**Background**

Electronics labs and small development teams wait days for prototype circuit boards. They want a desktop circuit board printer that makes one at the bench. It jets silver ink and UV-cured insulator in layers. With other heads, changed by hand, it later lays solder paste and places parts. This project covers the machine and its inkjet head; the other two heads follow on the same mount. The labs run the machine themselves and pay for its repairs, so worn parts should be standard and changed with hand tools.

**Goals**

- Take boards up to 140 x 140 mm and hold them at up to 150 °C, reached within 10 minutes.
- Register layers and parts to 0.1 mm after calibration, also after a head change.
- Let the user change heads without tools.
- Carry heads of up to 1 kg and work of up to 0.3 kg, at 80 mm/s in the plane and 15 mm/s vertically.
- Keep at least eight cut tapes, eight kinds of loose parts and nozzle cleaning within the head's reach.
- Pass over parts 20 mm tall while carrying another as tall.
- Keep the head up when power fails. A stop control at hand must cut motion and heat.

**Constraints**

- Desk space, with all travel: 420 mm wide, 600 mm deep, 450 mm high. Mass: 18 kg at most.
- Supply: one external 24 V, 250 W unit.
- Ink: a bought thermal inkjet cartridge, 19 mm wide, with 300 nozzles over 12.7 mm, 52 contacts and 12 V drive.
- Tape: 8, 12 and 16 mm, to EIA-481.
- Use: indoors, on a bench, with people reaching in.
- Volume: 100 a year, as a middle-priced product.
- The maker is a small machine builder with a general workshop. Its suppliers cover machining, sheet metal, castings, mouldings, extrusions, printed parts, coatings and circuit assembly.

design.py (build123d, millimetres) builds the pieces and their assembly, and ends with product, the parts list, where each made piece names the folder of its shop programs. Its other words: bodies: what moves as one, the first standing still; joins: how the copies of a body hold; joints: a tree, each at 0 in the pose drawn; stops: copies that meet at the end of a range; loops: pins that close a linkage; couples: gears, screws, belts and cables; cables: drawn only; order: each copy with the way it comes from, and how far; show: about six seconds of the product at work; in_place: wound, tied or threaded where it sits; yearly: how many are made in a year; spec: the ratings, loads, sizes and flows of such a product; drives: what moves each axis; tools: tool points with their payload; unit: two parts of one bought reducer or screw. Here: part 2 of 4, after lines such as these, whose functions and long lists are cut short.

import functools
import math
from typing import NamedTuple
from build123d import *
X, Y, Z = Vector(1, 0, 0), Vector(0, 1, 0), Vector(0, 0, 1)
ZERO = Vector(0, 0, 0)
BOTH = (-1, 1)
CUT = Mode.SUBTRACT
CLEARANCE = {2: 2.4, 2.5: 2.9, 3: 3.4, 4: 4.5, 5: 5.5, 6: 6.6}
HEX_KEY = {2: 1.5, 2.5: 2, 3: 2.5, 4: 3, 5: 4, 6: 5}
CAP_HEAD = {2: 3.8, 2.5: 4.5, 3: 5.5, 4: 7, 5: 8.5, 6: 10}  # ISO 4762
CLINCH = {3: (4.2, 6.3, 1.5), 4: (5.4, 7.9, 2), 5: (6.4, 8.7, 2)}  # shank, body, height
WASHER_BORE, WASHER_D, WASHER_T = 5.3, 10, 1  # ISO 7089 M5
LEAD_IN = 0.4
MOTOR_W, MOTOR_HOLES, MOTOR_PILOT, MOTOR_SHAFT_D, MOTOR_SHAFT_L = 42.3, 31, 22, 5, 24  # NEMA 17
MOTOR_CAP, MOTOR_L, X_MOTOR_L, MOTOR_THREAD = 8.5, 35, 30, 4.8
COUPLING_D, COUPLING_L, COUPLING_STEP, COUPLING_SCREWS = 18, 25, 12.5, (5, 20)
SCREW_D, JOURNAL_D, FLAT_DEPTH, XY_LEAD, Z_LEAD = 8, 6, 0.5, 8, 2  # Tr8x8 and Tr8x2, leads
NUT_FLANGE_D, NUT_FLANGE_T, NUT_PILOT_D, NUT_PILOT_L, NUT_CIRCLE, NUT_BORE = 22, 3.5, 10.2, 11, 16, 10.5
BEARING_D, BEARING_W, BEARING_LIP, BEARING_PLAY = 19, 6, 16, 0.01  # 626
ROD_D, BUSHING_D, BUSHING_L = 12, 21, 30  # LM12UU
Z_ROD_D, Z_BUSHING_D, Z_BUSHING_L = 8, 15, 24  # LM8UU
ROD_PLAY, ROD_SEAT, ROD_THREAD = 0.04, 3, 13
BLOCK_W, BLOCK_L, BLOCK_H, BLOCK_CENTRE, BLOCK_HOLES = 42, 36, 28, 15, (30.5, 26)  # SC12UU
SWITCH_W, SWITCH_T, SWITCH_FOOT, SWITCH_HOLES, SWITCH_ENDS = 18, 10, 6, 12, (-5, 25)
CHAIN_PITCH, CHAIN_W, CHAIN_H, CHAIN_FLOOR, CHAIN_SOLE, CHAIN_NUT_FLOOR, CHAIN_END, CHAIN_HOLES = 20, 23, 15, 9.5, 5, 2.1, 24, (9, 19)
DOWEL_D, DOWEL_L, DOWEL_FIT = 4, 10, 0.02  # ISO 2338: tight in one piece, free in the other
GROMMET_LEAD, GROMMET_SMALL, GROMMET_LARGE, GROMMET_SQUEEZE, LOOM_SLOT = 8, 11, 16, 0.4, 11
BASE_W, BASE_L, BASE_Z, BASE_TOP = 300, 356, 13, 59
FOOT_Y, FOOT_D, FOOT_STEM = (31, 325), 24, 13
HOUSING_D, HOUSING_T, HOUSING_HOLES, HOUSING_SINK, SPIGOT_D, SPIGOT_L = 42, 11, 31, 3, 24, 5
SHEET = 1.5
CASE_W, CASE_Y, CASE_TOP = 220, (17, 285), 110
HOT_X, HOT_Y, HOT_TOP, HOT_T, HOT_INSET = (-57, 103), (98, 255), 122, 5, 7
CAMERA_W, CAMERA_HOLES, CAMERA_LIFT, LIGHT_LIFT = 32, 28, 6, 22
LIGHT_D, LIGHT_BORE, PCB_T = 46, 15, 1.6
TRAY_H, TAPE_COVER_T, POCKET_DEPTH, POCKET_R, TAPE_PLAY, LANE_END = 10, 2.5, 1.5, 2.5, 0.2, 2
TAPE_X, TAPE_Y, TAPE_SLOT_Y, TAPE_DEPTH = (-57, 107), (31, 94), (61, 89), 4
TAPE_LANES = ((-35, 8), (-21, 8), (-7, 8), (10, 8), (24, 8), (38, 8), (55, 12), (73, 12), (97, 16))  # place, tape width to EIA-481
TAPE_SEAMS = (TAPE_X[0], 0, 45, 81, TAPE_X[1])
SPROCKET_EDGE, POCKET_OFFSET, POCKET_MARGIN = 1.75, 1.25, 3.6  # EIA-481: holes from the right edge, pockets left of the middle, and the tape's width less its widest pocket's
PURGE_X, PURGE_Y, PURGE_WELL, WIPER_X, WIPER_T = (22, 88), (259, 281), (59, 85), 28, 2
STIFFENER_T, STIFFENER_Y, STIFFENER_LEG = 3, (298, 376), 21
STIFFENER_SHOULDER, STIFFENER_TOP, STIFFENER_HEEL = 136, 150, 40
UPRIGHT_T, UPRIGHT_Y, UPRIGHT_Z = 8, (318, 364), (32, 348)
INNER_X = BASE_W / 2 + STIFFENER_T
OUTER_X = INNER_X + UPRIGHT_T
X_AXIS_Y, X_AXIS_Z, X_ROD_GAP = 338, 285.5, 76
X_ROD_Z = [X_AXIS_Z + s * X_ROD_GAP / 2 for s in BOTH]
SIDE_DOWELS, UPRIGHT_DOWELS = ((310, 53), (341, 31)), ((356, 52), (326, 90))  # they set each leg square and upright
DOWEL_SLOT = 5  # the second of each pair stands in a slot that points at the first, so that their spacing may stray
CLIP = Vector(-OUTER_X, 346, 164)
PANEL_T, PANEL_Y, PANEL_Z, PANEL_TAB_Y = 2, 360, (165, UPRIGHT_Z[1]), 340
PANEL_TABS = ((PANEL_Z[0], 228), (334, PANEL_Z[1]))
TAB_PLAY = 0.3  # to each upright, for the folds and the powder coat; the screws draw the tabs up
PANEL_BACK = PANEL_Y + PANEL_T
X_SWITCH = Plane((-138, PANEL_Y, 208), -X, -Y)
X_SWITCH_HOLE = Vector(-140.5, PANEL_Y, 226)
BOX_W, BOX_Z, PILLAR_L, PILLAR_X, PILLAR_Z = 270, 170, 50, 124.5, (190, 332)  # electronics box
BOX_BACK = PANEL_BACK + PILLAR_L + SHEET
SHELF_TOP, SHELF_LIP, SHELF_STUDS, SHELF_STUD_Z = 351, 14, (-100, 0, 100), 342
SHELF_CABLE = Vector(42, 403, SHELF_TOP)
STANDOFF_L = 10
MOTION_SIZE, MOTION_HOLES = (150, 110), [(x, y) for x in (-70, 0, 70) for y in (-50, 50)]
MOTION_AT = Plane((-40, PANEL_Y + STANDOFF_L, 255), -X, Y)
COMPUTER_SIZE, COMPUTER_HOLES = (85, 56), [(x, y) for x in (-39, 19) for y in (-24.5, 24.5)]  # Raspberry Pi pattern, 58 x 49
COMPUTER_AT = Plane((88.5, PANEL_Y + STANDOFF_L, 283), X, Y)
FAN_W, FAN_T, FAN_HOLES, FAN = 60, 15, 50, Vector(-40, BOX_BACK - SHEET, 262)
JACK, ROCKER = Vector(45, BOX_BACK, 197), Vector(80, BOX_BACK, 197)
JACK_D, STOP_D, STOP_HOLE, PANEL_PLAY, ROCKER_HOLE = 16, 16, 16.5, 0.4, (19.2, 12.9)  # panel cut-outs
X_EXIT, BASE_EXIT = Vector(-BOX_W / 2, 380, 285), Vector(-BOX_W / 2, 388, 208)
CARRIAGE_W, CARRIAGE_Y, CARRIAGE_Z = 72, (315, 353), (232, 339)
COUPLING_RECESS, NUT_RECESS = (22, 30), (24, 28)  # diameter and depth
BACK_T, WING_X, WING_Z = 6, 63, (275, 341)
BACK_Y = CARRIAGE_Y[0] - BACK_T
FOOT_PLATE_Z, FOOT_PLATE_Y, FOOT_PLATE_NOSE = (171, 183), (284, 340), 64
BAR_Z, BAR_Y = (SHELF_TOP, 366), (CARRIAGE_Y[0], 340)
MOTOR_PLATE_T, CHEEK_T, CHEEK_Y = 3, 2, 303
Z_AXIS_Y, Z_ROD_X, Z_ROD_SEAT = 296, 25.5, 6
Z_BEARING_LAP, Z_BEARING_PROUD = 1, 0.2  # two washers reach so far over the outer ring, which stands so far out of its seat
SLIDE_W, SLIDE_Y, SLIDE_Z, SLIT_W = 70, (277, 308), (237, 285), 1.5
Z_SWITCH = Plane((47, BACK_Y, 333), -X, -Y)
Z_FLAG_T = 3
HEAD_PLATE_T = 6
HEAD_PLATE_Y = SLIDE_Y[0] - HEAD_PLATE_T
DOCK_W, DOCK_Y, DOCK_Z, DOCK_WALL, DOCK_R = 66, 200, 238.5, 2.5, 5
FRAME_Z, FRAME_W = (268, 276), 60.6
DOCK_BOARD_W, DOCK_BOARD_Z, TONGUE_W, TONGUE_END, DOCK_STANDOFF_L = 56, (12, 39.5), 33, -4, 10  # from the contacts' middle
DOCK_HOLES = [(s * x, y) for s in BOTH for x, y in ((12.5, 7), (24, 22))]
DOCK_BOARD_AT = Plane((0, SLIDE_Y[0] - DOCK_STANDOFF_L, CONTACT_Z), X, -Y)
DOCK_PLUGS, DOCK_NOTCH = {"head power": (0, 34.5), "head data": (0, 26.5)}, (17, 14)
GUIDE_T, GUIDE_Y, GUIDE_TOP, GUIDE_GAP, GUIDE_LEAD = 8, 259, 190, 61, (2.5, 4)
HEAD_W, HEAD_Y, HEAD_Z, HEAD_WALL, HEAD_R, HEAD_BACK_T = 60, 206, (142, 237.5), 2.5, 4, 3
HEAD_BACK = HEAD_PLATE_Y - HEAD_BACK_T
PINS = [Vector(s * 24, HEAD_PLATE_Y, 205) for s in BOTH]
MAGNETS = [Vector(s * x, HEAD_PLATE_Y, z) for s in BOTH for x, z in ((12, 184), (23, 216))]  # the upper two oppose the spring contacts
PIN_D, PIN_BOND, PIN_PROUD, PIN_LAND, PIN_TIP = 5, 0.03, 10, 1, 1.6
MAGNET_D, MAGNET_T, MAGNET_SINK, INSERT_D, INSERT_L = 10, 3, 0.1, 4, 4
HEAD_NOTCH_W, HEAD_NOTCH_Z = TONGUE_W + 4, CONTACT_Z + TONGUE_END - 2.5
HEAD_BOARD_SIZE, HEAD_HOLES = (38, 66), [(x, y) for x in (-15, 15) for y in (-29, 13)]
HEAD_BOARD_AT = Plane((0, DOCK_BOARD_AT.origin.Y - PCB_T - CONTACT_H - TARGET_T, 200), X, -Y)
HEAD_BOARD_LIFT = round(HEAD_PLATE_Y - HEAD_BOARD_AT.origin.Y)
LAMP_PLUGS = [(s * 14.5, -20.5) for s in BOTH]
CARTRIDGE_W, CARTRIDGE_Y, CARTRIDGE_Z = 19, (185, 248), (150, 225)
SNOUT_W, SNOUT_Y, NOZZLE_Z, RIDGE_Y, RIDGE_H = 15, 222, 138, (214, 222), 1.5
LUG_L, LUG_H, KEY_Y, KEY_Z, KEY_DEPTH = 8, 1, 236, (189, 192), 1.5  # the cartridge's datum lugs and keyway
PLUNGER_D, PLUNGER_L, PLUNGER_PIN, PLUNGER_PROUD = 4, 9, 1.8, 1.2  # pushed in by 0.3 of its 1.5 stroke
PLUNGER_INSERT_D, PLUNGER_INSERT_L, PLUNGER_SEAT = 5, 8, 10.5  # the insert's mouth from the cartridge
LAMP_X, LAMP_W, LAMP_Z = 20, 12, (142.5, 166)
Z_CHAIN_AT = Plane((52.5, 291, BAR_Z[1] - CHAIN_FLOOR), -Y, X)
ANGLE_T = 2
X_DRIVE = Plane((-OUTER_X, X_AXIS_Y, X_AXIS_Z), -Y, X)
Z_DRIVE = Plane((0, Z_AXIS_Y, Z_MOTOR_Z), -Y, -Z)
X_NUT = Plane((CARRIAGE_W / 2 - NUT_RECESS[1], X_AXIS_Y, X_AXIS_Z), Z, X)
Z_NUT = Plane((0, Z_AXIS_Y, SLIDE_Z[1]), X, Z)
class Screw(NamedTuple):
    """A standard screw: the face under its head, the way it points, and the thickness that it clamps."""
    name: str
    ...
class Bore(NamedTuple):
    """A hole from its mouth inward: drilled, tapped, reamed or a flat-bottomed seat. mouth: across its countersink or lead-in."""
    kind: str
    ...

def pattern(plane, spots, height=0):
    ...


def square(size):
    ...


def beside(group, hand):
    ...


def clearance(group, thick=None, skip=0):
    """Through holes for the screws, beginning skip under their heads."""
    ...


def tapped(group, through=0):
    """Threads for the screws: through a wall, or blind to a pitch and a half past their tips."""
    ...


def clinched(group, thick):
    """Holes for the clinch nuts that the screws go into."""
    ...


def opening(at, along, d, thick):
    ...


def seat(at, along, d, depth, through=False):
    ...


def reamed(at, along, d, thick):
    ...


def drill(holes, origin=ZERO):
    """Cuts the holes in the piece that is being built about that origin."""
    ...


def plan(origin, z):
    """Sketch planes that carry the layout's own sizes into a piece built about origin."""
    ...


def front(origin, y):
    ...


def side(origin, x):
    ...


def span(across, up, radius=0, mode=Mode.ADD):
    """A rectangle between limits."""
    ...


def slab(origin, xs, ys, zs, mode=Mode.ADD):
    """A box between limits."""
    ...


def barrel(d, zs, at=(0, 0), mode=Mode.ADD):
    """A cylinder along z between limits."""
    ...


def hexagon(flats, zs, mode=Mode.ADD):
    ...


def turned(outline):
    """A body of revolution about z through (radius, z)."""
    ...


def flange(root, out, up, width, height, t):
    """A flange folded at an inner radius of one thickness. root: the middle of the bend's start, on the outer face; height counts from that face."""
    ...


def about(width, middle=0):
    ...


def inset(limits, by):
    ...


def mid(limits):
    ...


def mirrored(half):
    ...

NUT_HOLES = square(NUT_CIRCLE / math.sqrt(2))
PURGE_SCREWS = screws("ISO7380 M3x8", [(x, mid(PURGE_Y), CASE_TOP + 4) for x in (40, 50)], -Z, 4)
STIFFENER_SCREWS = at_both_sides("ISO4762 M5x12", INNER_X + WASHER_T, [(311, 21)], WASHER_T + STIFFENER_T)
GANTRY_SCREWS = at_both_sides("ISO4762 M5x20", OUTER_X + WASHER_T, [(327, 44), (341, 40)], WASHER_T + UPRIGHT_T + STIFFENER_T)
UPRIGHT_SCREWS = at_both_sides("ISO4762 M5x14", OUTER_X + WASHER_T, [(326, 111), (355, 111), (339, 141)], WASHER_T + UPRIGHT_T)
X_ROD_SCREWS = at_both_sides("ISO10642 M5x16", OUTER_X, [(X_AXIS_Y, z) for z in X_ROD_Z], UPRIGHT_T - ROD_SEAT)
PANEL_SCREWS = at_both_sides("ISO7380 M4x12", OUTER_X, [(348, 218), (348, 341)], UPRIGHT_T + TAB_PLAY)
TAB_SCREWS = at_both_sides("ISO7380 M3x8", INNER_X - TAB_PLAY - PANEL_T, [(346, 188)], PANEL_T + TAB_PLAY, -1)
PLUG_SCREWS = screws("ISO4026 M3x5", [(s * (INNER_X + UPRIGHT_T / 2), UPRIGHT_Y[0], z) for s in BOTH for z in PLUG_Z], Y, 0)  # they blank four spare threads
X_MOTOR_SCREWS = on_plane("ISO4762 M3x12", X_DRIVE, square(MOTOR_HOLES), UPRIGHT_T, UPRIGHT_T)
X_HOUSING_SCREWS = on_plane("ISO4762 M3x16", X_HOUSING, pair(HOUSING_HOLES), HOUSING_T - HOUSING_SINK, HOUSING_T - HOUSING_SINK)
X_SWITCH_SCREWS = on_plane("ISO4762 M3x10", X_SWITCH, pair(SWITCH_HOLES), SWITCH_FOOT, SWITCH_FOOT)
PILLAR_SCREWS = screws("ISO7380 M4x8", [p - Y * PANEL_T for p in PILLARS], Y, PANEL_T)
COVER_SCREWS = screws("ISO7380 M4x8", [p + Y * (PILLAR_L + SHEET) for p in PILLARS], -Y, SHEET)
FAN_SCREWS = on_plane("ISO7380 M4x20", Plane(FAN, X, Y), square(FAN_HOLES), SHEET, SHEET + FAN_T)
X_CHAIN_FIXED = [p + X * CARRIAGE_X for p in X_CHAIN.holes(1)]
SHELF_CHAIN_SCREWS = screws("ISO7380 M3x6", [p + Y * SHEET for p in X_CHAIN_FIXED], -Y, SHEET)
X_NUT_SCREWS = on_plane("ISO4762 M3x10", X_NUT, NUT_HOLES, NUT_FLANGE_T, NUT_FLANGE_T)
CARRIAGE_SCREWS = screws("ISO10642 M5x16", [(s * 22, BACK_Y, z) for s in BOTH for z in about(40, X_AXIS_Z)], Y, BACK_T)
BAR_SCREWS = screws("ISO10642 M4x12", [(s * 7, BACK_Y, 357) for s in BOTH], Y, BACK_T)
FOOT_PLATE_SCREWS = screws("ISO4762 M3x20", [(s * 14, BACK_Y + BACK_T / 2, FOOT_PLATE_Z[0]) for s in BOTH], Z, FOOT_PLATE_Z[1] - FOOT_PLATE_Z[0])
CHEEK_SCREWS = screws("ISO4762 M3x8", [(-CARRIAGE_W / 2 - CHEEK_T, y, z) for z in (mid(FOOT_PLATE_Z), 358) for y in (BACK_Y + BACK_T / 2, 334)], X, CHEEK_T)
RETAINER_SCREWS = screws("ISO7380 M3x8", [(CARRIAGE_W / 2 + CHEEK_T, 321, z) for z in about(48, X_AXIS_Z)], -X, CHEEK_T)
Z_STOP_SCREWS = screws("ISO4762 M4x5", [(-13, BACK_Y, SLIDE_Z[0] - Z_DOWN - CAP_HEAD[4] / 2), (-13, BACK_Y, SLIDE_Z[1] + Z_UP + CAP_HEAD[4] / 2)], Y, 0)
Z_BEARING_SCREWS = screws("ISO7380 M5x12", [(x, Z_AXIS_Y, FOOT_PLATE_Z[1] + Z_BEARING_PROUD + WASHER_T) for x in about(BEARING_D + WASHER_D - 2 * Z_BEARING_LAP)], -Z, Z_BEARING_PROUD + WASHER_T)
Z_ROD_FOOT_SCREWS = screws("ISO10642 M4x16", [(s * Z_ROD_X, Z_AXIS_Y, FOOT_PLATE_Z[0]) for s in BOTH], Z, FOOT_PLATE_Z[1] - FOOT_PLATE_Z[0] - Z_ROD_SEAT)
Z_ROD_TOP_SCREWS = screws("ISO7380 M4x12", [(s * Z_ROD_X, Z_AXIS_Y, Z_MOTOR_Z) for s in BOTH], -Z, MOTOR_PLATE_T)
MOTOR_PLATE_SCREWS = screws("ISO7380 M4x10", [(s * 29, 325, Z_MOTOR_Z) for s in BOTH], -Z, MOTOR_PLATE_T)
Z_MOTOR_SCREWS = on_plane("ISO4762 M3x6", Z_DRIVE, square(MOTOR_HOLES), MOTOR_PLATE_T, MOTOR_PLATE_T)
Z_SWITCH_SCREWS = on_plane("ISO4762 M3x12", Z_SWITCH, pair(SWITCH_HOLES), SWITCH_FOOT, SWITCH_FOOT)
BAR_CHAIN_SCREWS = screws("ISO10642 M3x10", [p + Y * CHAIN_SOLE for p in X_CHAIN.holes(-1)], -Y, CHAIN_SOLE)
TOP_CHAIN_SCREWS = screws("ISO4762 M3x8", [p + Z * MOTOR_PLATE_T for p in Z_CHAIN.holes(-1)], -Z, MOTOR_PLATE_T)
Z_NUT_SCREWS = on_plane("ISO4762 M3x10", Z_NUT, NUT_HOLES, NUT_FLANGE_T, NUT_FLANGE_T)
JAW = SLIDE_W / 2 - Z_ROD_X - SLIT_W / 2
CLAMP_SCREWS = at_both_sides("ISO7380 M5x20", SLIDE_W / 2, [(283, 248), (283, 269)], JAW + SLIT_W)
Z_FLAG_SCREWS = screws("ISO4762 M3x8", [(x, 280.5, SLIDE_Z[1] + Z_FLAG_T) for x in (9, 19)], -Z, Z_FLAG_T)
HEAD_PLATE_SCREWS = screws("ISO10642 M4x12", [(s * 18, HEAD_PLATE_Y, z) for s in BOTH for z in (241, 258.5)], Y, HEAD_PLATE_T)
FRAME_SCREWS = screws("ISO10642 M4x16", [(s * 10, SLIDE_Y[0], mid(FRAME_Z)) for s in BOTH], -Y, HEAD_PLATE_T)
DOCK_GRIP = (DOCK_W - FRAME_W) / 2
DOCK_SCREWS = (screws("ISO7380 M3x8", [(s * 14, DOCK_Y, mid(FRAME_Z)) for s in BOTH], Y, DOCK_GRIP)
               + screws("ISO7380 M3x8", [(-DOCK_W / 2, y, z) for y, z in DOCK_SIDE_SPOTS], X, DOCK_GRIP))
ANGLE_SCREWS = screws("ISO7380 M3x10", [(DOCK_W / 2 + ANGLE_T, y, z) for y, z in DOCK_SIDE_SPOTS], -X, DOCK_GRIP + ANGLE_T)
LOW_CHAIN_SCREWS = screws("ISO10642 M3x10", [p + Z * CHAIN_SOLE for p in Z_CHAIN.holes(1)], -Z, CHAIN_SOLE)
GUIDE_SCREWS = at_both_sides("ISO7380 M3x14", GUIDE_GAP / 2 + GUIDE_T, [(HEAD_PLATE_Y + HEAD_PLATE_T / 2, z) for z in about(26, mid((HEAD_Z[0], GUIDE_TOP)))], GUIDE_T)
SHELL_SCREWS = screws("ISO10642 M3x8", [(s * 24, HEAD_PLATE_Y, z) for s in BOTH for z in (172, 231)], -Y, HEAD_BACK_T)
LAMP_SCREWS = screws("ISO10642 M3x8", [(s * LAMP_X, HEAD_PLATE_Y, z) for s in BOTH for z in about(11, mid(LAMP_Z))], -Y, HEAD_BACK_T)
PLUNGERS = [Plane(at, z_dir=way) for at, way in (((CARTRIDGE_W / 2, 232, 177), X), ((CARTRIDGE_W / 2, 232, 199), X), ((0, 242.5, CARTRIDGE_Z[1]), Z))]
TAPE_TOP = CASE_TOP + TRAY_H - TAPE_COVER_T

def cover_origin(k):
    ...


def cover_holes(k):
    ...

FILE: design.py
def make_tape_cover(k):
    """Holds the tapes down by their edges. Each slot lies over the tape's pockets; the sprocket pins end in the cover and keep it from turning."""
    origin, across = cover_origin(k), inset(TAPE_SEAMS[k:k + 2], 0.3)
    with BuildPart() as cover:
        with BuildSketch(plan(origin, TAPE_TOP)):
            span(across, (TAPE_Y[0] - 1, TAPE_Y[1]), 0.5)
            for x, tape in TAPE_LANES:
                if across[0] < x < across[1]:
                    span(about(tape - POCKET_MARGIN, x - POCKET_OFFSET), TAPE_SLOT_Y, 0.5, CUT)
        extrude(amount=TAPE_COVER_T)
        drill(cover_holes(k), origin)
    return cover.part


PURGE_STATION = Vector(mid(PURGE_X), mid(PURGE_Y), CASE_TOP)
PURGE_FLOOR, WELL_TOP, WIPER_POST_TOP, WIPER_FLOOR = CASE_TOP + 4, HOT_TOP - 2.5, HOT_TOP - 1, HOT_TOP - 5
PURGE_GAP, WELL_Y = (2 * WIPER_X - PURGE_X[0], PURGE_WELL[0] - 3), inset(PURGE_Y, 3)
WIPER_L, WIPER_H, WIPER_SLOT, PAD_T = 16, 7.5, 1.5, 4


def make_purge_station():
    """A post for the nozzle wiper and a well for the felt that takes the purged ink."""
    with BuildPart() as station:
        slab(PURGE_STATION, PURGE_X, PURGE_Y, (CASE_TOP, WIPER_POST_TOP))
        slab(PURGE_STATION, (PURGE_GAP[0], PURGE_X[1]), PURGE_Y, (WELL_TOP, HOT_TOP), CUT)
        slab(PURGE_STATION, PURGE_GAP, PURGE_Y, (PURGE_FLOOR, HOT_TOP), CUT)
        with BuildSketch(plan(PURGE_STATION, PURGE_FLOOR)):
            span(PURGE_WELL, WELL_Y, POCKET_R)
        extrude(amount=TRAY_H, mode=CUT)
        with BuildSketch(plan(PURGE_STATION, WIPER_FLOOR)), Locations((WIPER_X, mid(PURGE_Y))):
            SlotCenterToCenter(WIPER_L, WIPER_SLOT, rotation=90)
        extrude(amount=TRAY_H, mode=CUT)
        drill(clearance(PURGE_SCREWS), PURGE_STATION)
    return station.part


def make_wiper():
    with BuildPart() as wiper:
        slab(ZERO, about(WIPER_T), about(WIPER_L), (0, WIPER_H))
    return wiper.part


def make_purge_pad():
    with BuildPart() as pad:
        with BuildSketch():
            RectangleRounded(PURGE_WELL[1] - PURGE_WELL[0], WELL_Y[1] - WELL_Y[0], POCKET_R)
        extrude(amount=PAD_T)
    return pad.part


# ---------------------------------------------------------------- gantry
def stiffener_origin(hand):
    return Vector(hand * BASE_W / 2, mid(STIFFENER_Y), BASE_Z)


def dowel_hole(hand, spot):
    return Bore("reamed", Vector(hand * BASE_W / 2, *spot), X * hand, DOWEL_D + DOWEL_FIT, STIFFENER_T, True)


def stiffener_slots(hand):
    """Each slot as the hole that it is drawn out from, and the way that it runs."""
    return [(dowel_hole(hand, second), (Vector(0, *second) - Vector(0, *first)).normalized()) for first, second in (SIDE_DOWELS, UPRIGHT_DOWELS)]


def stiffener_holes(hand):
    return [*clearance(beside(STIFFENER_SCREWS, hand), skip=WASHER_T), *clearance(beside(GANTRY_SCREWS, hand), skip=WASHER_T + UPRIGHT_T), *clinched(beside(UPRIGHT_SCREWS, hand), STIFFENER_T),
            *(dowel_hole(hand, first) for first, _ in (SIDE_DOWELS, UPRIGHT_DOWELS))]


def make_right_stiffener():
    """A channel whose web lies between the base and the upright."""
    origin, (near, far) = stiffener_origin(1), inset(STIFFENER_Y, 2 * STIFFENER_T)
    with BuildPart() as channel:
        with BuildSketch(side(origin, origin.X)):
            Polygon((near, BASE_Z), (BASE_L, BASE_Z), (BASE_L, UPRIGHT_Z[0]), (UPRIGHT_Y[1], STIFFENER_HEEL), (far, STIFFENER_HEEL), (far, STIFFENER_SHOULDER),
                    (UPRIGHT_Y[1], STIFFENER_TOP), (UPRIGHT_Y[0], STIFFENER_TOP), (near, STIFFENER_SHOULDER), align=None)
        extrude(amount=STIFFENER_T)
        for y, out, low in ((near, -Y, BASE_Z), (far, Y, STIFFENER_HEEL)):
            flange(Vector(origin.X, y, mid((low, STIFFENER_SHOULDER))) - origin, out, X, STIFFENER_SHOULDER - low, STIFFENER_LEG, STIFFENER_T)
        drill(stiffener_holes(1), origin)
        with BuildSketch(*(Plane(hole.at - origin, way, hole.along) for hole, way in stiffener_slots(1))):
            SlotOverall(DOWEL_SLOT, DOWEL_D + DOWEL_FIT)
        extrude(amount=STIFFENER_T, mode=CUT)
    return channel.part


def make_left_stiffener():
    with BuildPart() as channel:
        add(make_right_stiffener())
        mirror(about=Plane.YZ, mode=Mode.REPLACE)
    return channel.part


def upright_origin(hand):
    return Vector(hand * INNER_X, X_AXIS_Y, X_AXIS_Z)


def upright_holes(hand):
    axis, out, rods = upright_origin(hand), X * hand, beside(X_ROD_SCREWS, hand)
    holes = [*clearance(beside(GANTRY_SCREWS + UPRIGHT_SCREWS, hand), UPRIGHT_T, WASHER_T), *clearance(rods), *clearance(beside(PANEL_SCREWS, hand), UPRIGHT_T),
             *(seat(s.at - out * UPRIGHT_T, out, ROD_D, ROD_SEAT) for s in rods), *tapped(beside(TAB_SCREWS, hand), UPRIGHT_T), *tapped(beside(PLUG_SCREWS, hand)),
             Bore("tapped", Vector(hand * OUTER_X, CLIP.Y, CLIP.Z), -out, 3, UPRIGHT_T, True), *(reamed((axis.X, y, z), out, DOWEL_D - DOWEL_FIT, UPRIGHT_T) for y, z in UPRIGHT_DOWELS)]
    if hand < 0:
        return holes + [seat(X_DRIVE.origin, X, MOTOR_PILOT + 0.1, UPRIGHT_T, True), *clearance(X_MOTOR_SCREWS)]  # NEMA 17 face
    return holes + [opening(axis, X, BEARING_LIP, UPRIGHT_T), seat(axis, X, SPIGOT_D, SPIGOT_L), *tapped(X_HOUSING_SCREWS, UPRIGHT_T)]


def make_upright(hand):
    origin = upright_origin(hand)
    with BuildPart() as upright:
        with BuildSketch(side(origin, origin.X)):
            span(UPRIGHT_Y, UPRIGHT_Z, 1.5)
        extrude(amount=hand * UPRIGHT_T)
        drill(upright_holes(hand), origin)
    return upright.part


def make_left_upright():
    return make_upright(-1)


def make_right_upright():
    return make_upright(1)


BACK_PANEL = Vector(0, PANEL_BACK, mid(PANEL_Z))
STUDS = [Vector(x, PANEL_Y, SHELF_STUD_Z) for x in SHELF_STUDS]
MOTION_STANDOFFS, COMPUTER_STANDOFFS = pattern(MOTION_AT, MOTION_HOLES, -STANDOFF_L), pattern(COMPUTER_AT, COMPUTER_HOLES, -STANDOFF_L)
BACK_PANEL_HOLES = [*clinched(PANEL_SCREWS + X_SWITCH_SCREWS, PANEL_T), *clearance(TAB_SCREWS + PILLAR_SCREWS, PANEL_T), opening(X_SWITCH_HOLE, Y, GROMMET_LEAD, PANEL_T),
                    *(opening(p, Y, 3, PANEL_T) for p in STUDS), *(opening(p, Y, CLINCH[3][0], PANEL_T) for p in MOTION_STANDOFFS + COMPUTER_STANDOFFS)]


def make_back_panel():
    """Four tabs fold forward along the uprights."""
    root = INNER_X - TAB_PLAY - 2 * PANEL_T
    with BuildPart() as panel:
        with BuildSketch(front(BACK_PANEL, PANEL_BACK)):
            span(about(2 * root), PANEL_Z)
            span(about(2 * INNER_X - 1), (PANEL_TABS[0][1] + PANEL_T, PANEL_TABS[1][0] - PANEL_T))
        extrude(amount=PANEL_T)
        for s in BOTH:
            for low, high in PANEL_TABS:
                flange(Vector(s * root, PANEL_BACK, mid((low, high))) - BACK_PANEL, X * s, -Y, high - low, PANEL_BACK - PANEL_TAB_Y, PANEL_T)
        drill(BACK_PANEL_HOLES, BACK_PANEL)
    return panel.part


CHAIN_SHELF = Vector(0, PANEL_BACK, SHELF_TOP)
CHAIN_SHELF_HOLES = [*(opening(p + Y * PANEL_T, Y, CLEARANCE[3], SHEET) for p in STUDS), *clearance(SHELF_CHAIN_SCREWS), opening(SHELF_CABLE, -Z, GROMMET_LARGE, SHEET)]


def make_chain_shelf():
    """The box's roof. The X chain lies on it and ends on its tab; the leads are laid into the grommet's hole by a slot."""
    near, far, tab_x = PANEL_BACK + 2 * SHEET, X_CHAIN_FIXED[0].Y - SHEET, mid([p.X for p in X_CHAIN_FIXED])
    with BuildPart() as shelf:
        slab(CHAIN_SHELF, about(BOX_W), (near, far), (SHELF_TOP - SHEET, SHELF_TOP))
        flange(Vector(0, near, SHELF_TOP) - CHAIN_SHELF, -Y, -Z, BOX_W - 4 * SHEET, SHELF_LIP, SHEET)
        flange(Vector(tab_x, far, SHELF_TOP - SHEET) - CHAIN_SHELF, Y, Z, 22, 20, SHEET)
        slab(CHAIN_SHELF, about(LOOM_SLOT, SHELF_CABLE.X), (SHELF_CABLE.Y, far), (SHELF_TOP - SHEET, SHELF_TOP), CUT)
        drill(CHAIN_SHELF_HOLES, CHAIN_SHELF)
    return shelf.part


BOX_COVER = Vector(0, BOX_BACK, BOX_Z)
BOX_COVER_HOLES = [*clearance(COVER_SCREWS), *clearance(FAN_SCREWS, SHEET), opening(JACK, -Y, JACK_D + PANEL_PLAY, SHEET),
                   opening(X_EXIT, X, GROMMET_LARGE, SHEET), opening(BASE_EXIT, X, GROMMET_LARGE, SHEET)]


def make_box_cover():
    """Back, floor and two walls, with the fan's grille, outlet slots and the computer's ports. The looms leave by slots, so it comes off without them."""
    wide, low, high, deep = BOX_W - 4 * SHEET, BOX_Z + 2 * SHEET, SHELF_TOP - SHEET - 0.3, BOX_BACK - PANEL_BACK - 0.3
    with BuildPart() as cover:
        with BuildSketch(front(BOX_COVER, BOX_BACK)):
            span(about(wide), (low, high))
            span(about(ROCKER_HOLE[0], ROCKER.X), about(ROCKER_HOLE[1], ROCKER.Z), mode=CUT)
            for row in range(-4, 5):
                with Locations((FAN.X, FAN.Z + 6 * row)):
                    SlotOverall(2 * math.isqrt(28 ** 2 - (6 * row) ** 2), 4, mode=CUT)
            with Locations((COMPUTER_AT.origin.X - 10, COMPUTER_AT.origin.Z)), GridLocations(0, 7, 1, 9):
                SlotOverall(60, 4, mode=CUT)
        extrude(amount=SHEET)
        for s in BOTH:
            flange(Vector(s * wide / 2, BOX_BACK, mid((low, high))) - BOX_COVER, X * s, -Y, high - low, deep, SHEET)
        flange(Vector(0, BOX_BACK, low) - BOX_COVER, -Z, -Y, wide, deep, SHEET)
        with BuildSketch(side(BOX_COVER, BOX_W / 2)):
            span(about(19, COMPUTER_AT.origin.Y + 9.5), about(COMPUTER_SIZE[1], COMPUTER_AT.origin.Z), 1)
        extrude(amount=-SHEET, mode=CUT)
        for at in (X_EXIT, BASE_EXIT):
            slab(BOX_COVER, (at.X, at.X + SHEET), (PANEL_BACK, at.Y), about(LOOM_SLOT, at.Z), CUT)
        drill(BOX_COVER_HOLES, BOX_COVER)
    return cover.part


# ---------------------------------------------------------------- carriage
CARRIAGE_BLOCK = Vector(0, X_AXIS_Y, X_AXIS_Z)
CARRIAGE_BLOCK_HOLES = [*(reamed((CARRIAGE_W / 2, X_AXIS_Y, z), -X, BUSHING_D, CARRIAGE_W) for z in X_ROD_Z),
                        seat(CARRIAGE_BLOCK + X * (CARRIAGE_W / 2), -X, *NUT_RECESS), seat(CARRIAGE_BLOCK - X * (CARRIAGE_W / 2), X, *COUPLING_RECESS),
                        opening(X_NUT.origin, -X, NUT_BORE, CARRIAGE_W - NUT_RECESS[1] - COUPLING_RECESS[1]), *tapped(X_NUT_SCREWS + RETAINER_SCREWS + CARRIAGE_SCREWS)]


def make_carriage_block():
    """Two bushing bores; the coupling runs into the left recess, the nut sits in the right one."""
    with BuildPart() as block:
        with BuildSketch(side(CARRIAGE_BLOCK, -CARRIAGE_W / 2)):
            span(CARRIAGE_Y, CARRIAGE_Z)
        extrude(amount=CARRIAGE_W)
        drill(CARRIAGE_BLOCK_HOLES, CARRIAGE_BLOCK)
    return block.part


SPACER_D, SPACER_BORE, SPACER_L = BUSHING_D - 0.2, 14, CARRIAGE_W - 2 * BUSHING_L


def make_bushing_spacer():
    with BuildPart() as spacer:
        barrel(SPACER_D, (0, SPACER_L))
        barrel(SPACER_BORE, (0, SPACER_L), mode=CUT)
    return spacer.part


CARRIAGE_PLATE = Vector(0, CARRIAGE_Y[0], X_AXIS_Z)
CARRIAGE_PLATE_HOLES = [*clearance(CARRIAGE_SCREWS + BAR_SCREWS), *tapped(Z_STOP_SCREWS + Z_SWITCH_SCREWS, BACK_T), *tapped(FOOT_PLATE_SCREWS + CHEEK_SCREWS[2:3])]


def make_carriage_plate():
    """Its wing passes in front of the right upright; two notches clear the motor's rear screws."""
    with BuildPart() as plate:
        with BuildSketch(front(CARRIAGE_PLATE, CARRIAGE_Y[0])):
            span(about(CARRIAGE_W), (FOOT_PLATE_Z[1], BAR_Z[1]))
            span((0, WING_X), WING_Z, 2)
            for x in about(MOTOR_HOLES):
                span(about(7, x), about(8, BAR_Z[1]), 1, CUT)
        extrude(amount=BACK_T)
        drill(CARRIAGE_PLATE_HOLES, CARRIAGE_PLATE)
    return plate.part


TOP_BAR = Vector(0, mid(BAR_Y), mid(BAR_Z))
TOP_BAR_HOLES = tapped(BAR_SCREWS + MOTOR_PLATE_SCREWS + BAR_CHAIN_SCREWS + CHEEK_SCREWS[3:])


def make_top_bar():
    with BuildPart() as bar:
        slab(TOP_BAR, about(CARRIAGE_W), BAR_Y, BAR_Z)
        drill(TOP_BAR_HOLES, TOP_BAR)
    return bar.part


FOOT_PLATE = Vector(0, Z_AXIS_Y, FOOT_PLATE_Z[1])
FOOT_PLATE_HOLES = [seat(FOOT_PLATE, -Z, BEARING_D + BEARING_PLAY, BEARING_W - Z_BEARING_PROUD), opening(FOOT_PLATE, -Z, BEARING_LIP, FOOT_PLATE_Z[1] - FOOT_PLATE_Z[0]), *(seat(FOOT_PLATE + X * (s * Z_ROD_X), -Z, Z_ROD_D, Z_ROD_SEAT) for s in BOTH),
                    *clearance(Z_ROD_FOOT_SCREWS + FOOT_PLATE_SCREWS), *tapped(CHEEK_SCREWS[:2]), *tapped(Z_BEARING_SCREWS, FOOT_PLATE_Z[1] - FOOT_PLATE_Z[0])]


def make_foot_plate():
    """Seats the Z rods and the Z screw's bearing, which slides in and stands proud, so that two washers clamp it; the screw's nut comes from below."""
    half = [(FOOT_PLATE_NOSE / 2 - 6, FOOT_PLATE_Y[0]), (FOOT_PLATE_NOSE / 2, FOOT_PLATE_Y[0] + 6), (CARRIAGE_W / 2, CHEEK_Y), (CARRIAGE_W / 2, FOOT_PLATE_Y[1])]
    with BuildPart() as plate:
        with BuildSketch(plan(FOOT_PLATE, FOOT_PLATE_Z[0])):
            Polygon(*mirrored(half), align=None)
        extrude(amount=FOOT_PLATE_Z[1] - FOOT_PLATE_Z[0])
        drill(FOOT_PLATE_HOLES, FOOT_PLATE)
    return plate.part


MOTOR_PLATE = Z_DRIVE.origin
MOTOR_PLATE_HOLES = [opening(MOTOR_PLATE, -Z, MOTOR_PILOT + 0.3, MOTOR_PLATE_T), *clearance(Z_MOTOR_SCREWS + Z_ROD_TOP_SCREWS + MOTOR_PLATE_SCREWS + TOP_CHAIN_SCREWS)]  # NEMA 17 face


def make_motor_plate():
    """Carries the Z motor; the Z chain hangs under its tongue."""
    with BuildPart() as plate:
        with BuildSketch(plan(MOTOR_PLATE, BAR_Z[1])):
            span(about(MOTOR_W), (Z_AXIS_Y - MOTOR_W / 2, BAR_Y[1]), 4)
            span(about(CARRIAGE_W), (Z_AXIS_Y - 8, BAR_Y[1]), 3)
            span((0, Z_CHAIN_AT.origin.X + CHAIN_W / 2), (Z_AXIS_Y - 3, BAR_Y[1]), 3)
        extrude(amount=MOTOR_PLATE_T)
        drill(MOTOR_PLATE_HOLES, MOTOR_PLATE)
    return plate.part


def passages(origin, screw_d):
    """Where the X rods and screw pass a side plate of the carriage."""
    out = X * math.copysign(1, origin.X)
    return [*(opening((origin.X, X_AXIS_Y, z), out, ROD_D + 2, CHEEK_T) for z in X_ROD_Z), opening(origin, out, screw_d, CHEEK_T)]


CHEEK = CARRIAGE_BLOCK - X * (CARRIAGE_W / 2)
CHEEK_HOLES = [*passages(CHEEK, COUPLING_RECESS[0]), *clearance(CHEEK_SCREWS)]


def make_cheek():
    """Closes the carriage's left side, keeps the bushings in and trips the X home switch."""
    low, high, rear, step = FOOT_PLATE_Z[0], BAR_Z[1], CARRIAGE_Y[1] - 1, X_SWITCH.origin.Y - SWITCH_T - 1.5
    with BuildPart() as plate:
        with BuildSketch(side(CHEEK, CHEEK.X)):
            Polygon((CHEEK_Y, low), (step, low), (step, CARRIAGE_Z[0] - 4), (rear, CARRIAGE_Z[0]), (rear, CARRIAGE_Z[1]), (BAR_Y[1], BAR_Z[0] - 2), (BAR_Y[1], high), (CHEEK_Y, high), align=None)
        extrude(amount=-CHEEK_T)
        drill(CHEEK_HOLES, CHEEK)
    return plate.part


RETAINER = CARRIAGE_BLOCK + X * (CARRIAGE_W / 2)
RETAINER_HOLES = [*passages(RETAINER, ROD_D + 2), *clearance(RETAINER_SCREWS)]


def make_retainer():
    with BuildPart() as plate:
        with BuildSketch(side(RETAINER, RETAINER.X)):
            span(inset(CARRIAGE_Y, 1), CARRIAGE_Z, 2)
        extrude(amount=CHEEK_T)
        drill(RETAINER_HOLES, RETAINER)
    return plate.part


# ---------------------------------------------------------------- Z slide and dock
Z_SLIDE = Z_NUT.origin
SLIDE_H = SLIDE_Z[1] - SLIDE_Z[0]
Z_SLIDE_HOLES = [*(reamed(Z_SLIDE + X * (s * Z_ROD_X), -Z, Z_BUSHING_D, SLIDE_H) for s in BOTH), opening(Z_SLIDE, -Z, NUT_BORE, SLIDE_H),
                 *clearance(CLAMP_SCREWS, JAW), *tapped(CLAMP_SCREWS + Z_NUT_SCREWS + Z_FLAG_SCREWS + HEAD_PLATE_SCREWS)]


def make_z_slide():
    """Each bushing bore is slit to the front, and two screws draw it shut."""
    with BuildPart() as slide:
        slab(Z_SLIDE, about(SLIDE_W), SLIDE_Y, SLIDE_Z)
        for s in BOTH:
            slab(Z_SLIDE, about(SLIT_W, s * Z_ROD_X), (SLIDE_Y[0], Z_AXIS_Y), SLIDE_Z, CUT)
        drill(Z_SLIDE_HOLES, Z_SLIDE)
    return slide.part


Z_FLAG = Z_FLAG_SCREWS[0].at - Z * Z_FLAG_T
Z_FLAG_HOLES = clearance(Z_FLAG_SCREWS)


def make_z_flag():
    """The steel target of the Z home switch."""
    across = about(16, Z_SWITCH.origin.X)
    with BuildPart() as flag:
        with BuildSketch(plan(Z_FLAG, Z_FLAG.Z)):
            span((Z_FLAG.X - 5, across[1]), about(9.4, Z_FLAG.Y), 1.5)
            span(across, (Z_FLAG.Y, BACK_Y - SWITCH_T - 1.5), 1.5)
        extrude(amount=Z_FLAG_T)
        drill(Z_FLAG_HOLES, Z_FLAG)
    return flag.part


HEAD_PLATE = Vector(0, SLIDE_Y[0], DOCK_Z)
DOCK_STANDOFFS = pattern(DOCK_BOARD_AT, DOCK_HOLES, -DOCK_STANDOFF_L)

HEAD_PLATE_HOLES = [*clearance(HEAD_PLATE_SCREWS + FRAME_SCREWS), *tapped(GUIDE_SCREWS), *(reamed(p, Y, PIN_D + PIN_BOND, HEAD_PLATE_T) for p in PINS),
                    *(Bore("seat", p, Y, MAGNET_D + 0.1, MAGNET_T + MAGNET_SINK) for p in MAGNETS), *(opening(p, -Y, CLINCH[3][0], HEAD_PLATE_T) for p in DOCK_STANDOFFS)]


def make_head_plate():
    """Every head hangs on its two pins and is drawn to it by four magnets."""
    with BuildPart() as plate:
        with BuildSketch(front(HEAD_PLATE, SLIDE_Y[0])):
            span(about(DOCK_W), (DOCK_Z - 4, SLIDE_Z[1]), 1.5)
            span(about(GUIDE_GAP), (HEAD_Z[0], DOCK_Z), 1.5)
        extrude(amount=HEAD_PLATE_T)
        drill(HEAD_PLATE_HOLES, HEAD_PLATE)
    return plate.part


HEAD_GUIDE = Vector(GUIDE_GAP / 2 + GUIDE_T / 2, mid((GUIDE_Y, SLIDE_Y[0])), mid((HEAD_Z[0], GUIDE_TOP)))
HEAD_GUIDE_HOLES = clearance(beside(GUIDE_SCREWS, 1))
GUIDE_SECTION = mirrored([(GUIDE_T / 2 - GUIDE_LEAD[0], GUIDE_Y - HEAD_GUIDE.Y), (GUIDE_T / 2, GUIDE_Y + GUIDE_LEAD[1] - HEAD_GUIDE.Y), (GUIDE_T / 2, SLIDE_Y[0] - HEAD_GUIDE.Y)])


def make_head_guide():
    """Its bevelled nose steers the head onto the pins."""
    with BuildPart() as guide:
        with BuildSketch():
            Polygon(*GUIDE_SECTION, align=None)
        extrude(amount=(GUIDE_TOP - HEAD_Z[0]) / 2, both=True)
        drill(HEAD_GUIDE_HOLES, HEAD_GUIDE)
    return guide.part


DOCK_FRAME = Vector(0, HEAD_PLATE_Y, FRAME_Z[0])
DOCK_FRAME_HOLES = tapped(FRAME_SCREWS + DOCK_SCREWS + ANGLE_SCREWS)


def make_dock_frame():
    with BuildPart() as frame:
        with BuildSketch(plan(DOCK_FRAME, FRAME_Z[0])) as outline:
            span(about(FRAME_W), (DOCK_Y + DOCK_GRIP, HEAD_PLATE_Y))
            fillet(outline.vertices().group_by(Axis.Y)[0], 3)
            span(about(30), (DOCK_Y + 16, HEAD_PLATE_Y - 18), 4, CUT)
        extrude(amount=FRAME_Z[1] - FRAME_Z[0])
        drill(DOCK_FRAME_HOLES, DOCK_FRAME)
    return frame.part


DOCK_COVER = Vector(0, HEAD_PLATE_Y, DOCK_Z)


def make_dock_cover():
    """Open below and behind; the cables come in by the notch in its right wall."""
    with BuildPart() as cover:
        with BuildSketch(plan(DOCK_COVER, DOCK_Z)) as outline:
            span(about(DOCK_W), (DOCK_Y, HEAD_PLATE_Y))
            fillet(outline.vertices().group_by(Axis.Y)[0], DOCK_R)
        extrude(amount=SLIDE_Z[1] - DOCK_Z)
        fillet(cover.edges().group_by(Axis.Z)[-1].sort_by(Axis.Y)[:-1], 2)
        with BuildSketch(plan(DOCK_COVER, DOCK_Z)) as room:
            span(about(DOCK_W - 2 * DOCK_WALL), (DOCK_Y + DOCK_WALL, HEAD_PLATE_Y))
            fillet(room.vertices().group_by(Axis.Y)[0], DOCK_R - DOCK_WALL)
        extrude(amount=SLIDE_Z[1] - DOCK_Z - DOCK_WALL, mode=CUT)
        slab(DOCK_COVER, (0, DOCK_W), (HEAD_PLATE_Y - DOCK_NOTCH[0], HEAD_PLATE_Y), (FRAME_Z[0] - DOCK_NOTCH[1], FRAME_Z[0]), CUT)
        drill(clearance(DOCK_SCREWS) + clearance(ANGLE_SCREWS, skip=ANGLE_T), DOCK_COVER)
    return cover.part


CHAIN_ANGLE = Vector(DOCK_W / 2, mid([s.at.Y for s in ANGLE_SCREWS]), LOW_CHAIN_SCREWS[0].at.Z - CHAIN_SOLE - ANGLE_T)
CHAIN_ANGLE_HOLES = [*clearance(ANGLE_SCREWS, ANGLE_T), *clinched(LOW_CHAIN_SCREWS, ANGLE_T)]


def make_chain_angle():
    """Takes the Z chain's lower end."""
    with BuildPart() as angle:
        slab(ZERO, (2 * ANGLE_T, Z_CHAIN_AT.origin.X + CHAIN_W / 2 - CHAIN_ANGLE.X), about(48), (0, ANGLE_T))
        flange(X * (2 * ANGLE_T), -X, Z, 48, 23, ANGLE_T)
        drill(CHAIN_ANGLE_HOLES, CHAIN_ANGLE)
    return angle.part


# ---------------------------------------------------------------- inkjet head
HEAD_SHELL = Vector(0, HEAD_BACK, HEAD_Z[0])
BAY_PLAY, OVERTRAVEL, DATUM_W, DATUM_Z, PLUNGER_BOSS = 0.5, 0.7, 6, (155, 219), 10
LATCH_W, LATCH_WINGS, LATCH_T, LATCH_ROOT, LATCH_CATCH, LATCH_LIFT, LATCH_LIP = 12, 24, 2.7, 238, 1.2, 4.2, (11, 6)
PLUG_NOTCH = (2, 9)  # in the ends of the bay's walls, for the lamps' plugs
PLUNGER_HOLES = [Bore("seat", p.origin + p.z_dir * PLUNGER_SEAT, p.z_dir * way, d, depth) for p in PLUNGERS
                 for way, d, depth in ((1, 6.5, (HEAD_W - CARTRIDGE_W) / 2 - PLUNGER_SEAT), (-1, PLUNGER_INSERT_D, PLUNGER_INSERT_L), (-1, CLEARANCE[PLUNGER_D], PLUNGER_SEAT))]


def make_head_shell():
    """The cartridge bay between two lamp bays. The cartridge slides in and its lugs drop behind two hooks in the floor. The contacts then press it
    against the hooks and the latch, two plungers against the rails of the left wall, and a third onto the floor. The latch's wings stop it before it is overbent."""
    bay, barb = CARTRIDGE_W + 2 * BAY_PLAY, CARTRIDGE_Z[1] + RIDGE_H - LATCH_CATCH
    roof, lip = CARTRIDGE_Z[1] + RIDGE_H + LUG_H + BAY_PLAY, HEAD_Y - 3
    with BuildPart() as shell:
        with BuildSketch(plan(HEAD_SHELL, HEAD_Z[0])) as outline:
            span(about(HEAD_W), (HEAD_Y, HEAD_BACK))
            fillet(outline.vertices().group_by(Axis.Y)[0], HEAD_R)
        extrude(amount=HEAD_Z[1] - HEAD_Z[0])
        with BuildSketch(plan(HEAD_SHELL, HEAD_Z[0] + HEAD_WALL)):
            span(about(HEAD_W - 2 * HEAD_WALL), (HEAD_Y + HEAD_WALL, HEAD_BACK + HEAD_R), HEAD_R - HEAD_WALL)
            span(about(bay + 2 * HEAD_WALL), (HEAD_Y, CARTRIDGE_Y[1]), mode=CUT)
        extrude(amount=HEAD_Z[1] - HEAD_Z[0] - 2 * HEAD_WALL, mode=CUT)
        for s in SHELL_SCREWS:
            slab(HEAD_SHELL, (s.at.X - math.copysign(4, s.at.X), math.copysign(HEAD_W / 2 - 1, s.at.X)), (HEAD_BACK - 10, HEAD_BACK), about(8, s.at.Z))
        for p in PLUNGERS[:2]:
            slab(HEAD_SHELL, (bay / 2, HEAD_W / 2), about(PLUNGER_BOSS, p.origin.Y), about(PLUNGER_BOSS, p.origin.Z))

        # bay, hooks, datum rails and key
        slab(HEAD_SHELL, about(bay), (HEAD_Y, CARTRIDGE_Y[1]), (CARTRIDGE_Z[0], roof), CUT)
        slab(HEAD_SHELL, about(SNOUT_W + 2 * BAY_PLAY), (HEAD_Y, CARTRIDGE_Y[1] + OVERTRAVEL), (HEAD_Z[0], CARTRIDGE_Z[0]), CUT)
        slab(HEAD_SHELL, about(bay), (SNOUT_Y, SNOUT_Y + LUG_L + OVERTRAVEL), (CARTRIDGE_Z[0] - LUG_H - BAY_PLAY, CARTRIDGE_Z[0]), CUT)
        with BuildSketch(*(plan(HEAD_SHELL, z - DATUM_W / 2) for z in DATUM_Z)):
            Polygon((-bay / 2, HEAD_Y), (-CARTRIDGE_W / 2, HEAD_Y + 3), (-CARTRIDGE_W / 2, CARTRIDGE_Y[1]), (-bay / 2, CARTRIDGE_Y[1]), align=None)
        extrude(amount=DATUM_W)
        slab(HEAD_SHELL, (-bay / 2, KEY_DEPTH - BAY_PLAY - CARTRIDGE_W / 2), (KEY_Y + 1, CARTRIDGE_Y[1]), KEY_Z)
        slab(HEAD_SHELL, about(bay), (LATCH_ROOT, CARTRIDGE_Y[1]), (CARTRIDGE_Z[1] + LUG_H + BAY_PLAY, roof))
        for at in pattern(HEAD_BOARD_AT, LAMP_PLUGS):
            slab(HEAD_SHELL, (0, at.X), (CARTRIDGE_Y[1] - PLUG_NOTCH[0], CARTRIDGE_Y[1]), about(PLUG_NOTCH[1], at.Z), CUT)

        # latch
        slab(HEAD_SHELL, about(LATCH_W + 2), (HEAD_Y, LATCH_ROOT), (roof, roof + LATCH_T + LATCH_LIFT), CUT)
        slab(HEAD_SHELL, about(LATCH_WINGS + 1.2), (HEAD_Y, HEAD_Y + 4), (roof - 0.6, roof + LATCH_T + LATCH_LIFT), CUT)
        slab(HEAD_SHELL, about(LATCH_WINGS), (lip, HEAD_Y + 3.4), (roof, roof + LATCH_T))
        with BuildSketch(side(HEAD_SHELL, 0)):
            Polygon((lip - LATCH_LIP[0], roof + LATCH_LIP[1]), (lip, roof), (HEAD_Y + 1, roof), (RIDGE_Y[0] - 1.5, barb), (RIDGE_Y[0], barb), (RIDGE_Y[0], roof), (LATCH_ROOT, roof),
                    (LATCH_ROOT, roof + LATCH_T), (lip, roof + LATCH_T), (lip - LATCH_LIP[0], roof + LATCH_LIP[1] + LATCH_T), align=None)
        extrude(amount=LATCH_W / 2, both=True)

        for s in BOTH:
            slab(HEAD_SHELL, about(LAMP_W + 0.6, s * LAMP_X), (SNOUT_Y - 0.3, HEAD_BACK), (HEAD_Z[0], HEAD_Z[0] + HEAD_WALL), CUT)
            slab(HEAD_SHELL, about(2 * HEAD_WALL + 1, s * HEAD_W / 2), about(4, CARTRIDGE_Y[1]), (221, 233), CUT)  # vent
        slab(HEAD_SHELL, about(HEAD_NOTCH_W), (HEAD_BOARD_AT.origin.Y, HEAD_BACK), (HEAD_Z[1] - HEAD_WALL, HEAD_Z[1]), CUT)
        drill([*PLUNGER_HOLES, *(Bore("seat", s.at + s.along * s.grip, s.along, INSERT_D, INSERT_L + 3) for s in SHELL_SCREWS)], HEAD_SHELL)
    return shell.part


HEAD_BACK_PLATE = Vector(0, HEAD_PLATE_Y, HEAD_Z[0])
HEAD_STANDOFFS = pattern(HEAD_BOARD_AT, HEAD_HOLES, -HEAD_BOARD_LIFT)
PIN_HOLE, PIN_SLOT = PIN_D + 0.05, 6  # one hole and one slot, so that the pins' spacing may stray
HEAD_BACK_HOLES = [*clearance(SHELL_SCREWS + LAMP_SCREWS), reamed(PINS[0], -Y, PIN_HOLE, HEAD_BACK_T), *(opening(p, -Y, CLINCH[3][0], HEAD_BACK_T) for p in HEAD_STANDOFFS)]


def make_head_back():
    """Steel, for the magnets; it also takes the lamps' heat to the head plate. The dock's spring contacts reach the head's board through its notch."""
    with BuildPart() as plate:
        with BuildSketch(front(HEAD_BACK_PLATE, HEAD_PLATE_Y)):
            span(about(HEAD_W), HEAD_Z, 1)
            span(about(HEAD_NOTCH_W), (HEAD_NOTCH_Z, HEAD_Z[1] + 2), 1, CUT)
            with Locations((PINS[1].X, PINS[1].Z)):
                SlotOverall(PIN_SLOT, PIN_HOLE, mode=CUT)
        extrude(amount=HEAD_BACK_T)
        drill(HEAD_BACK_HOLES, HEAD_BACK_PLATE)
    return plate.part


# ---------------------------------------------------------------- circuit boards
BOARD_R = 2


def make_board(size, holes):
    with BuildPart() as board:
        with BuildSketch():
            RectangleRounded(*size, BOARD_R)
            with Locations(*holes):
                Circle(3.2 / 2, mode=CUT)
        extrude(amount=PCB_T)
    return board.part


def make_motion_board():
    return make_board(MOTION_SIZE, MOTION_HOLES)


DOCK_BOARD_OUTLINE = mirrored([(TONGUE_W / 2, TONGUE_END), (TONGUE_W / 2, DOCK_BOARD_Z[0]), (DOCK_BOARD_W / 2, DOCK_BOARD_Z[0]), (DOCK_BOARD_W / 2, DOCK_BOARD_Z[1])])


def make_dock_board():
    """It stands on the head plate; its tongue carries the spring contacts, which point the way the head comes off."""
    with BuildPart() as board:
        with BuildSketch() as outline:
            Polygon(*DOCK_BOARD_OUTLINE, align=None)
            fillet(outline.vertices(), BOARD_R)
            with Locations(*DOCK_HOLES):
                Circle(3.2 / 2, mode=CUT)
        extrude(amount=PCB_T)
    return board.part


def make_head_board():
    return make_board(HEAD_BOARD_SIZE, HEAD_HOLES)


LIGHT_PLUG = (19, 0)


def make_light_ring():
    with BuildPart() as board:
        with BuildSketch():
            Circle(LIGHT_D / 2)
            Circle(LIGHT_BORE / 2, mode=CUT)
            with Locations(*square(CAMERA_HOLES)):
                Circle(2.2 / 2, mode=CUT)
        extrude(amount=PCB_T)
    return board.part


# ---------------------------------------------------------------- standard parts
@functools.cache
def make_screw(name):
    screw, kind = Screw(name, ZERO, Z, 0), name.split()[0]
    d, r, key = screw.d, screw.d / 2, HEX_KEY[screw.d]
    tip = [(0, -screw.length), (0.77 * r, -screw.length), (r, 0.12 * d - screw.length)]
    with BuildPart() as part:
        if kind == "ISO4762":
            head = CAP_HEAD[d] / 2
            turned([*tip, (r, 0), (head, 0), (head, 0.9 * d), (0.9 * head, d), (0, d)])
            hexagon(key, (0.45 * d, d), CUT)
        elif kind == "ISO7380":
            with BuildSketch(Plane.XZ):
                with BuildLine():
                    Polyline((0.45 * d, 0.55 * d), (0, 0.55 * d), *tip, (r, 0), (0.95 * d, 0), (0.95 * d, 0.08 * d))
                    RadiusArc((0.95 * d, 0.08 * d), (0.45 * d, 0.55 * d), -d)
                make_face()
            revolve(axis=Axis.Z)
            hexagon(0.62 * d, (0.2 * d, 0.55 * d), CUT)
        elif kind == "ISO10642":
            turned([*tip, (r, -0.62 * d), (1.12 * d, 0), (0, 0)])
            hexagon(0.62 * d, (-0.44 * d, 0), CUT)
        else:
            turned([*tip, (r, 0), (0, 0)])
            hexagon(r, (-1.95, 0), CUT)
    return part.part


def make_ring(bore, d, high, low=0):
    with BuildPart() as ring:
        barrel(d, (low, high))
        barrel(bore, (low, high), mode=CUT)
    return ring.part


def make_nut(d, flats, high):
    with BuildPart() as nut:
        turned([(d / 2, 0), (flats / 2, 0), (0.6 * flats, 0.08 * flats), (0.6 * flats, high - 0.08 * flats), (flats / 2, high), (d / 2, high)])
        hexagon(flats, (0, high), Mode.INTERSECT)
    return nut.part


def make_clinch_nut(d):
    shank, body, high = CLINCH[d]
    with BuildPart() as nut:
        turned([(d / 2, -0.9), (shank / 2, -0.9), (shank / 2, 0), (body / 2, 0), (body / 2, high), (d / 2, high)])
    return nut.part


def make_pin(d, length, edge):
    with BuildPart() as pin:
        barrel(d, (0, length))
        chamfer(pin.edges().filter_by(GeomType.CIRCLE), edge)
    return pin.part


def make_head_pin():
    """A short land locates the head; the long taper finds its hole, and lets it cock as it comes off."""
    r, land, tip = PIN_D / 2, HEAD_PLATE_T + PIN_LAND, HEAD_PLATE_T + PIN_PROUD
    with BuildPart() as pin:
        turned([(0, 0), (r - LEAD_IN, 0), (r, LEAD_IN), (r, land), (PIN_TIP / 2, tip), (0, tip)])
    return pin.part


def make_plunger():
    """Its origin is the tip of its sprung pin."""
    end = PLUNGER_PROUD + PLUNGER_L
    with BuildPart() as plunger:
        turned([(0, 0), (0.4, 0), (PLUNGER_PIN / 2, 0.5), (PLUNGER_PIN / 2, PLUNGER_PROUD), (PLUNGER_D / 2, PLUNGER_PROUD), (PLUNGER_D / 2, end), (0, end)])
        hexagon(2, (end - 2, end), CUT)
    return plunger.part


def make_pillar(d, flats, length, stud=0):
    """A hexagon spacer, threaded at both ends, or with a stud below."""
    with BuildPart() as pillar:
        hexagon(flats, (0, length))
        barrel(d, (length - min(10, length - 1), length), mode=CUT)
        barrel(d, (-stud, 0)) if stud else barrel(d, (0, 10), mode=CUT)
    return pillar.part


def make_bushing(bore, d, length):
    with BuildPart() as bushing:
        barrel(d, (0, length))
        chamfer(bushing.edges().filter_by(GeomType.CIRCLE), LEAD_IN)
        for z in inset((0, length), 4):
            add(make_ring(d - 0.8, d, z + 0.6, z - 0.6), mode=CUT)
        barrel(bore + ROD_PLAY, (0, length), mode=CUT)
    return bushing.part


BLOCK_THREADS = [(x, y, BLOCK_CENTRE) for x in about(BLOCK_HOLES[0]) for y in about(BLOCK_HOLES[1])]


def make_bearing_block():
    low = BLOCK_CENTRE - BLOCK_H
    half = [(9, low), (13, low + 4), (BLOCK_W / 2, low + 4), (BLOCK_W / 2, BLOCK_CENTRE)]
    with BuildPart() as block:
        with BuildSketch(Plane.XZ):
            Polygon(*mirrored(half), align=None)
            Circle((ROD_D + ROD_PLAY) / 2, mode=CUT)
        extrude(amount=BLOCK_L / 2, both=True)
        for x, y, z in BLOCK_THREADS:
            barrel(5, (z - 12, z), (x, y), CUT)
    return block.part


def motor_section(corner):
    with BuildSketch() as section:
        Rectangle(MOTOR_W, MOTOR_W)
        chamfer(section.vertices(), corner)
    return section.sketch


def make_motor_front():
    with BuildPart() as cap:
        extrude(motor_section(4), amount=-MOTOR_CAP)
        barrel(MOTOR_PILOT, (0, 2))
        barrel(MOTOR_SHAFT_D + 0.05, (-MOTOR_CAP, 2), mode=CUT)
        for at in square(MOTOR_HOLES):
            barrel(3, (-MOTOR_THREAD, 0), at, CUT)
    return cap.part


def make_motor_stator(length):
    with BuildPart() as stack:
        extrude(Plane.XY.offset(-MOTOR_CAP) * motor_section(6), amount=2 * MOTOR_CAP - length)
        barrel(22.4, (-length, 0), mode=CUT)
    return stack.part


MOTOR_SOCKET = Vector(-MOTOR_W / 2 - 4.2, 0, 4)  # from the rear face


def make_motor_rear(length):
    """The rear cap, with the heads of the tie screws and the socket for the lead."""
    with BuildPart() as cap:
        extrude(Plane.XY.offset(-length) * motor_section(4), amount=MOTOR_CAP)
        slab(ZERO, (MOTOR_SOCKET.X, -MOTOR_W / 2), about(16), about(7, MOTOR_SOCKET.Z - length))
        barrel(MOTOR_SHAFT_D + 0.05, (-length, 0), mode=CUT)
        barrel(9, (-length, 1.5 - length), mode=CUT)
        for at in square(MOTOR_HOLES):
            barrel(6.4, (-length, 2.5 - length), at, CUT)
            barrel(5.4, (0.4 - length, 2.5 - length), at)
    return cap.part


def make_motor_rotor(length):
    with BuildPart() as rotor:
        barrel(MOTOR_SHAFT_D, (1.5 - length, MOTOR_SHAFT_L))
        barrel(22, inset((-length, 0), MOTOR_CAP + 0.1))
        slab(ZERO, (MOTOR_SHAFT_D / 2 - FLAT_DEPTH, MOTOR_SHAFT_D), about(MOTOR_SHAFT_D), (10, MOTOR_SHAFT_L), CUT)
    return rotor.part


def make_coupling():
    with BuildPart() as coupling:
        barrel(COUPLING_D, (0, COUPLING_L))
        chamfer(coupling.edges().filter_by(GeomType.CIRCLE), 0.6)
        barrel(MOTOR_SHAFT_D + 0.02, (0, COUPLING_STEP), mode=CUT)
        barrel(SCREW_D + 0.02, (COUPLING_STEP, COUPLING_L), mode=CUT)
        drill([Bore("tapped", Vector(COUPLING_D / 2, 0, z), -X, 4, COUPLING_D / 2, True) for z in COUPLING_SCREWS])
    return coupling.part


def make_lead_screw(length, journal, tip):
    """Rolled screw with machined ends: a flat for the coupling, and a journal that slides into its bearings, with an M6 tip."""
    with BuildPart() as screw:
        barrel(SCREW_D, (0, length))
        barrel(JOURNAL_D, (length, length + journal + tip))
        chamfer([screw.edges().filter_by(GeomType.CIRCLE).sort_by(Axis.Z)[k] for k in (0, -1)], LEAD_IN)
        slab(ZERO, (SCREW_D / 2 - FLAT_DEPTH, SCREW_D), about(SCREW_D), (0, 10), CUT)
    return screw.part


def make_lead_nut(sprung):
    """Flange nut; a sprung second half takes the backlash out on X and Y."""
    with BuildPart() as nut:
        barrel(NUT_PILOT_D, (-NUT_PILOT_L, 22 if sprung else NUT_FLANGE_T + 1.5))
        barrel(NUT_FLANGE_D, (0, NUT_FLANGE_T))
        barrel(SCREW_D + 0.1, (-NUT_PILOT_L, 22), mode=CUT)
        for at in NUT_HOLES:
            barrel(CLEARANCE[3], (0, NUT_FLANGE_T), at, CUT)
    return nut.part


def make_foot():
    with BuildPart() as foot:
        turned([(0, 0), (FOOT_D / 2, 0), (FOOT_D / 2, 2.5), (FOOT_D / 2 - 2, 4), (3, 5.5), (3, BASE_Z + FOOT_STEM), (0, BASE_Z + FOOT_STEM)])
    return foot.part
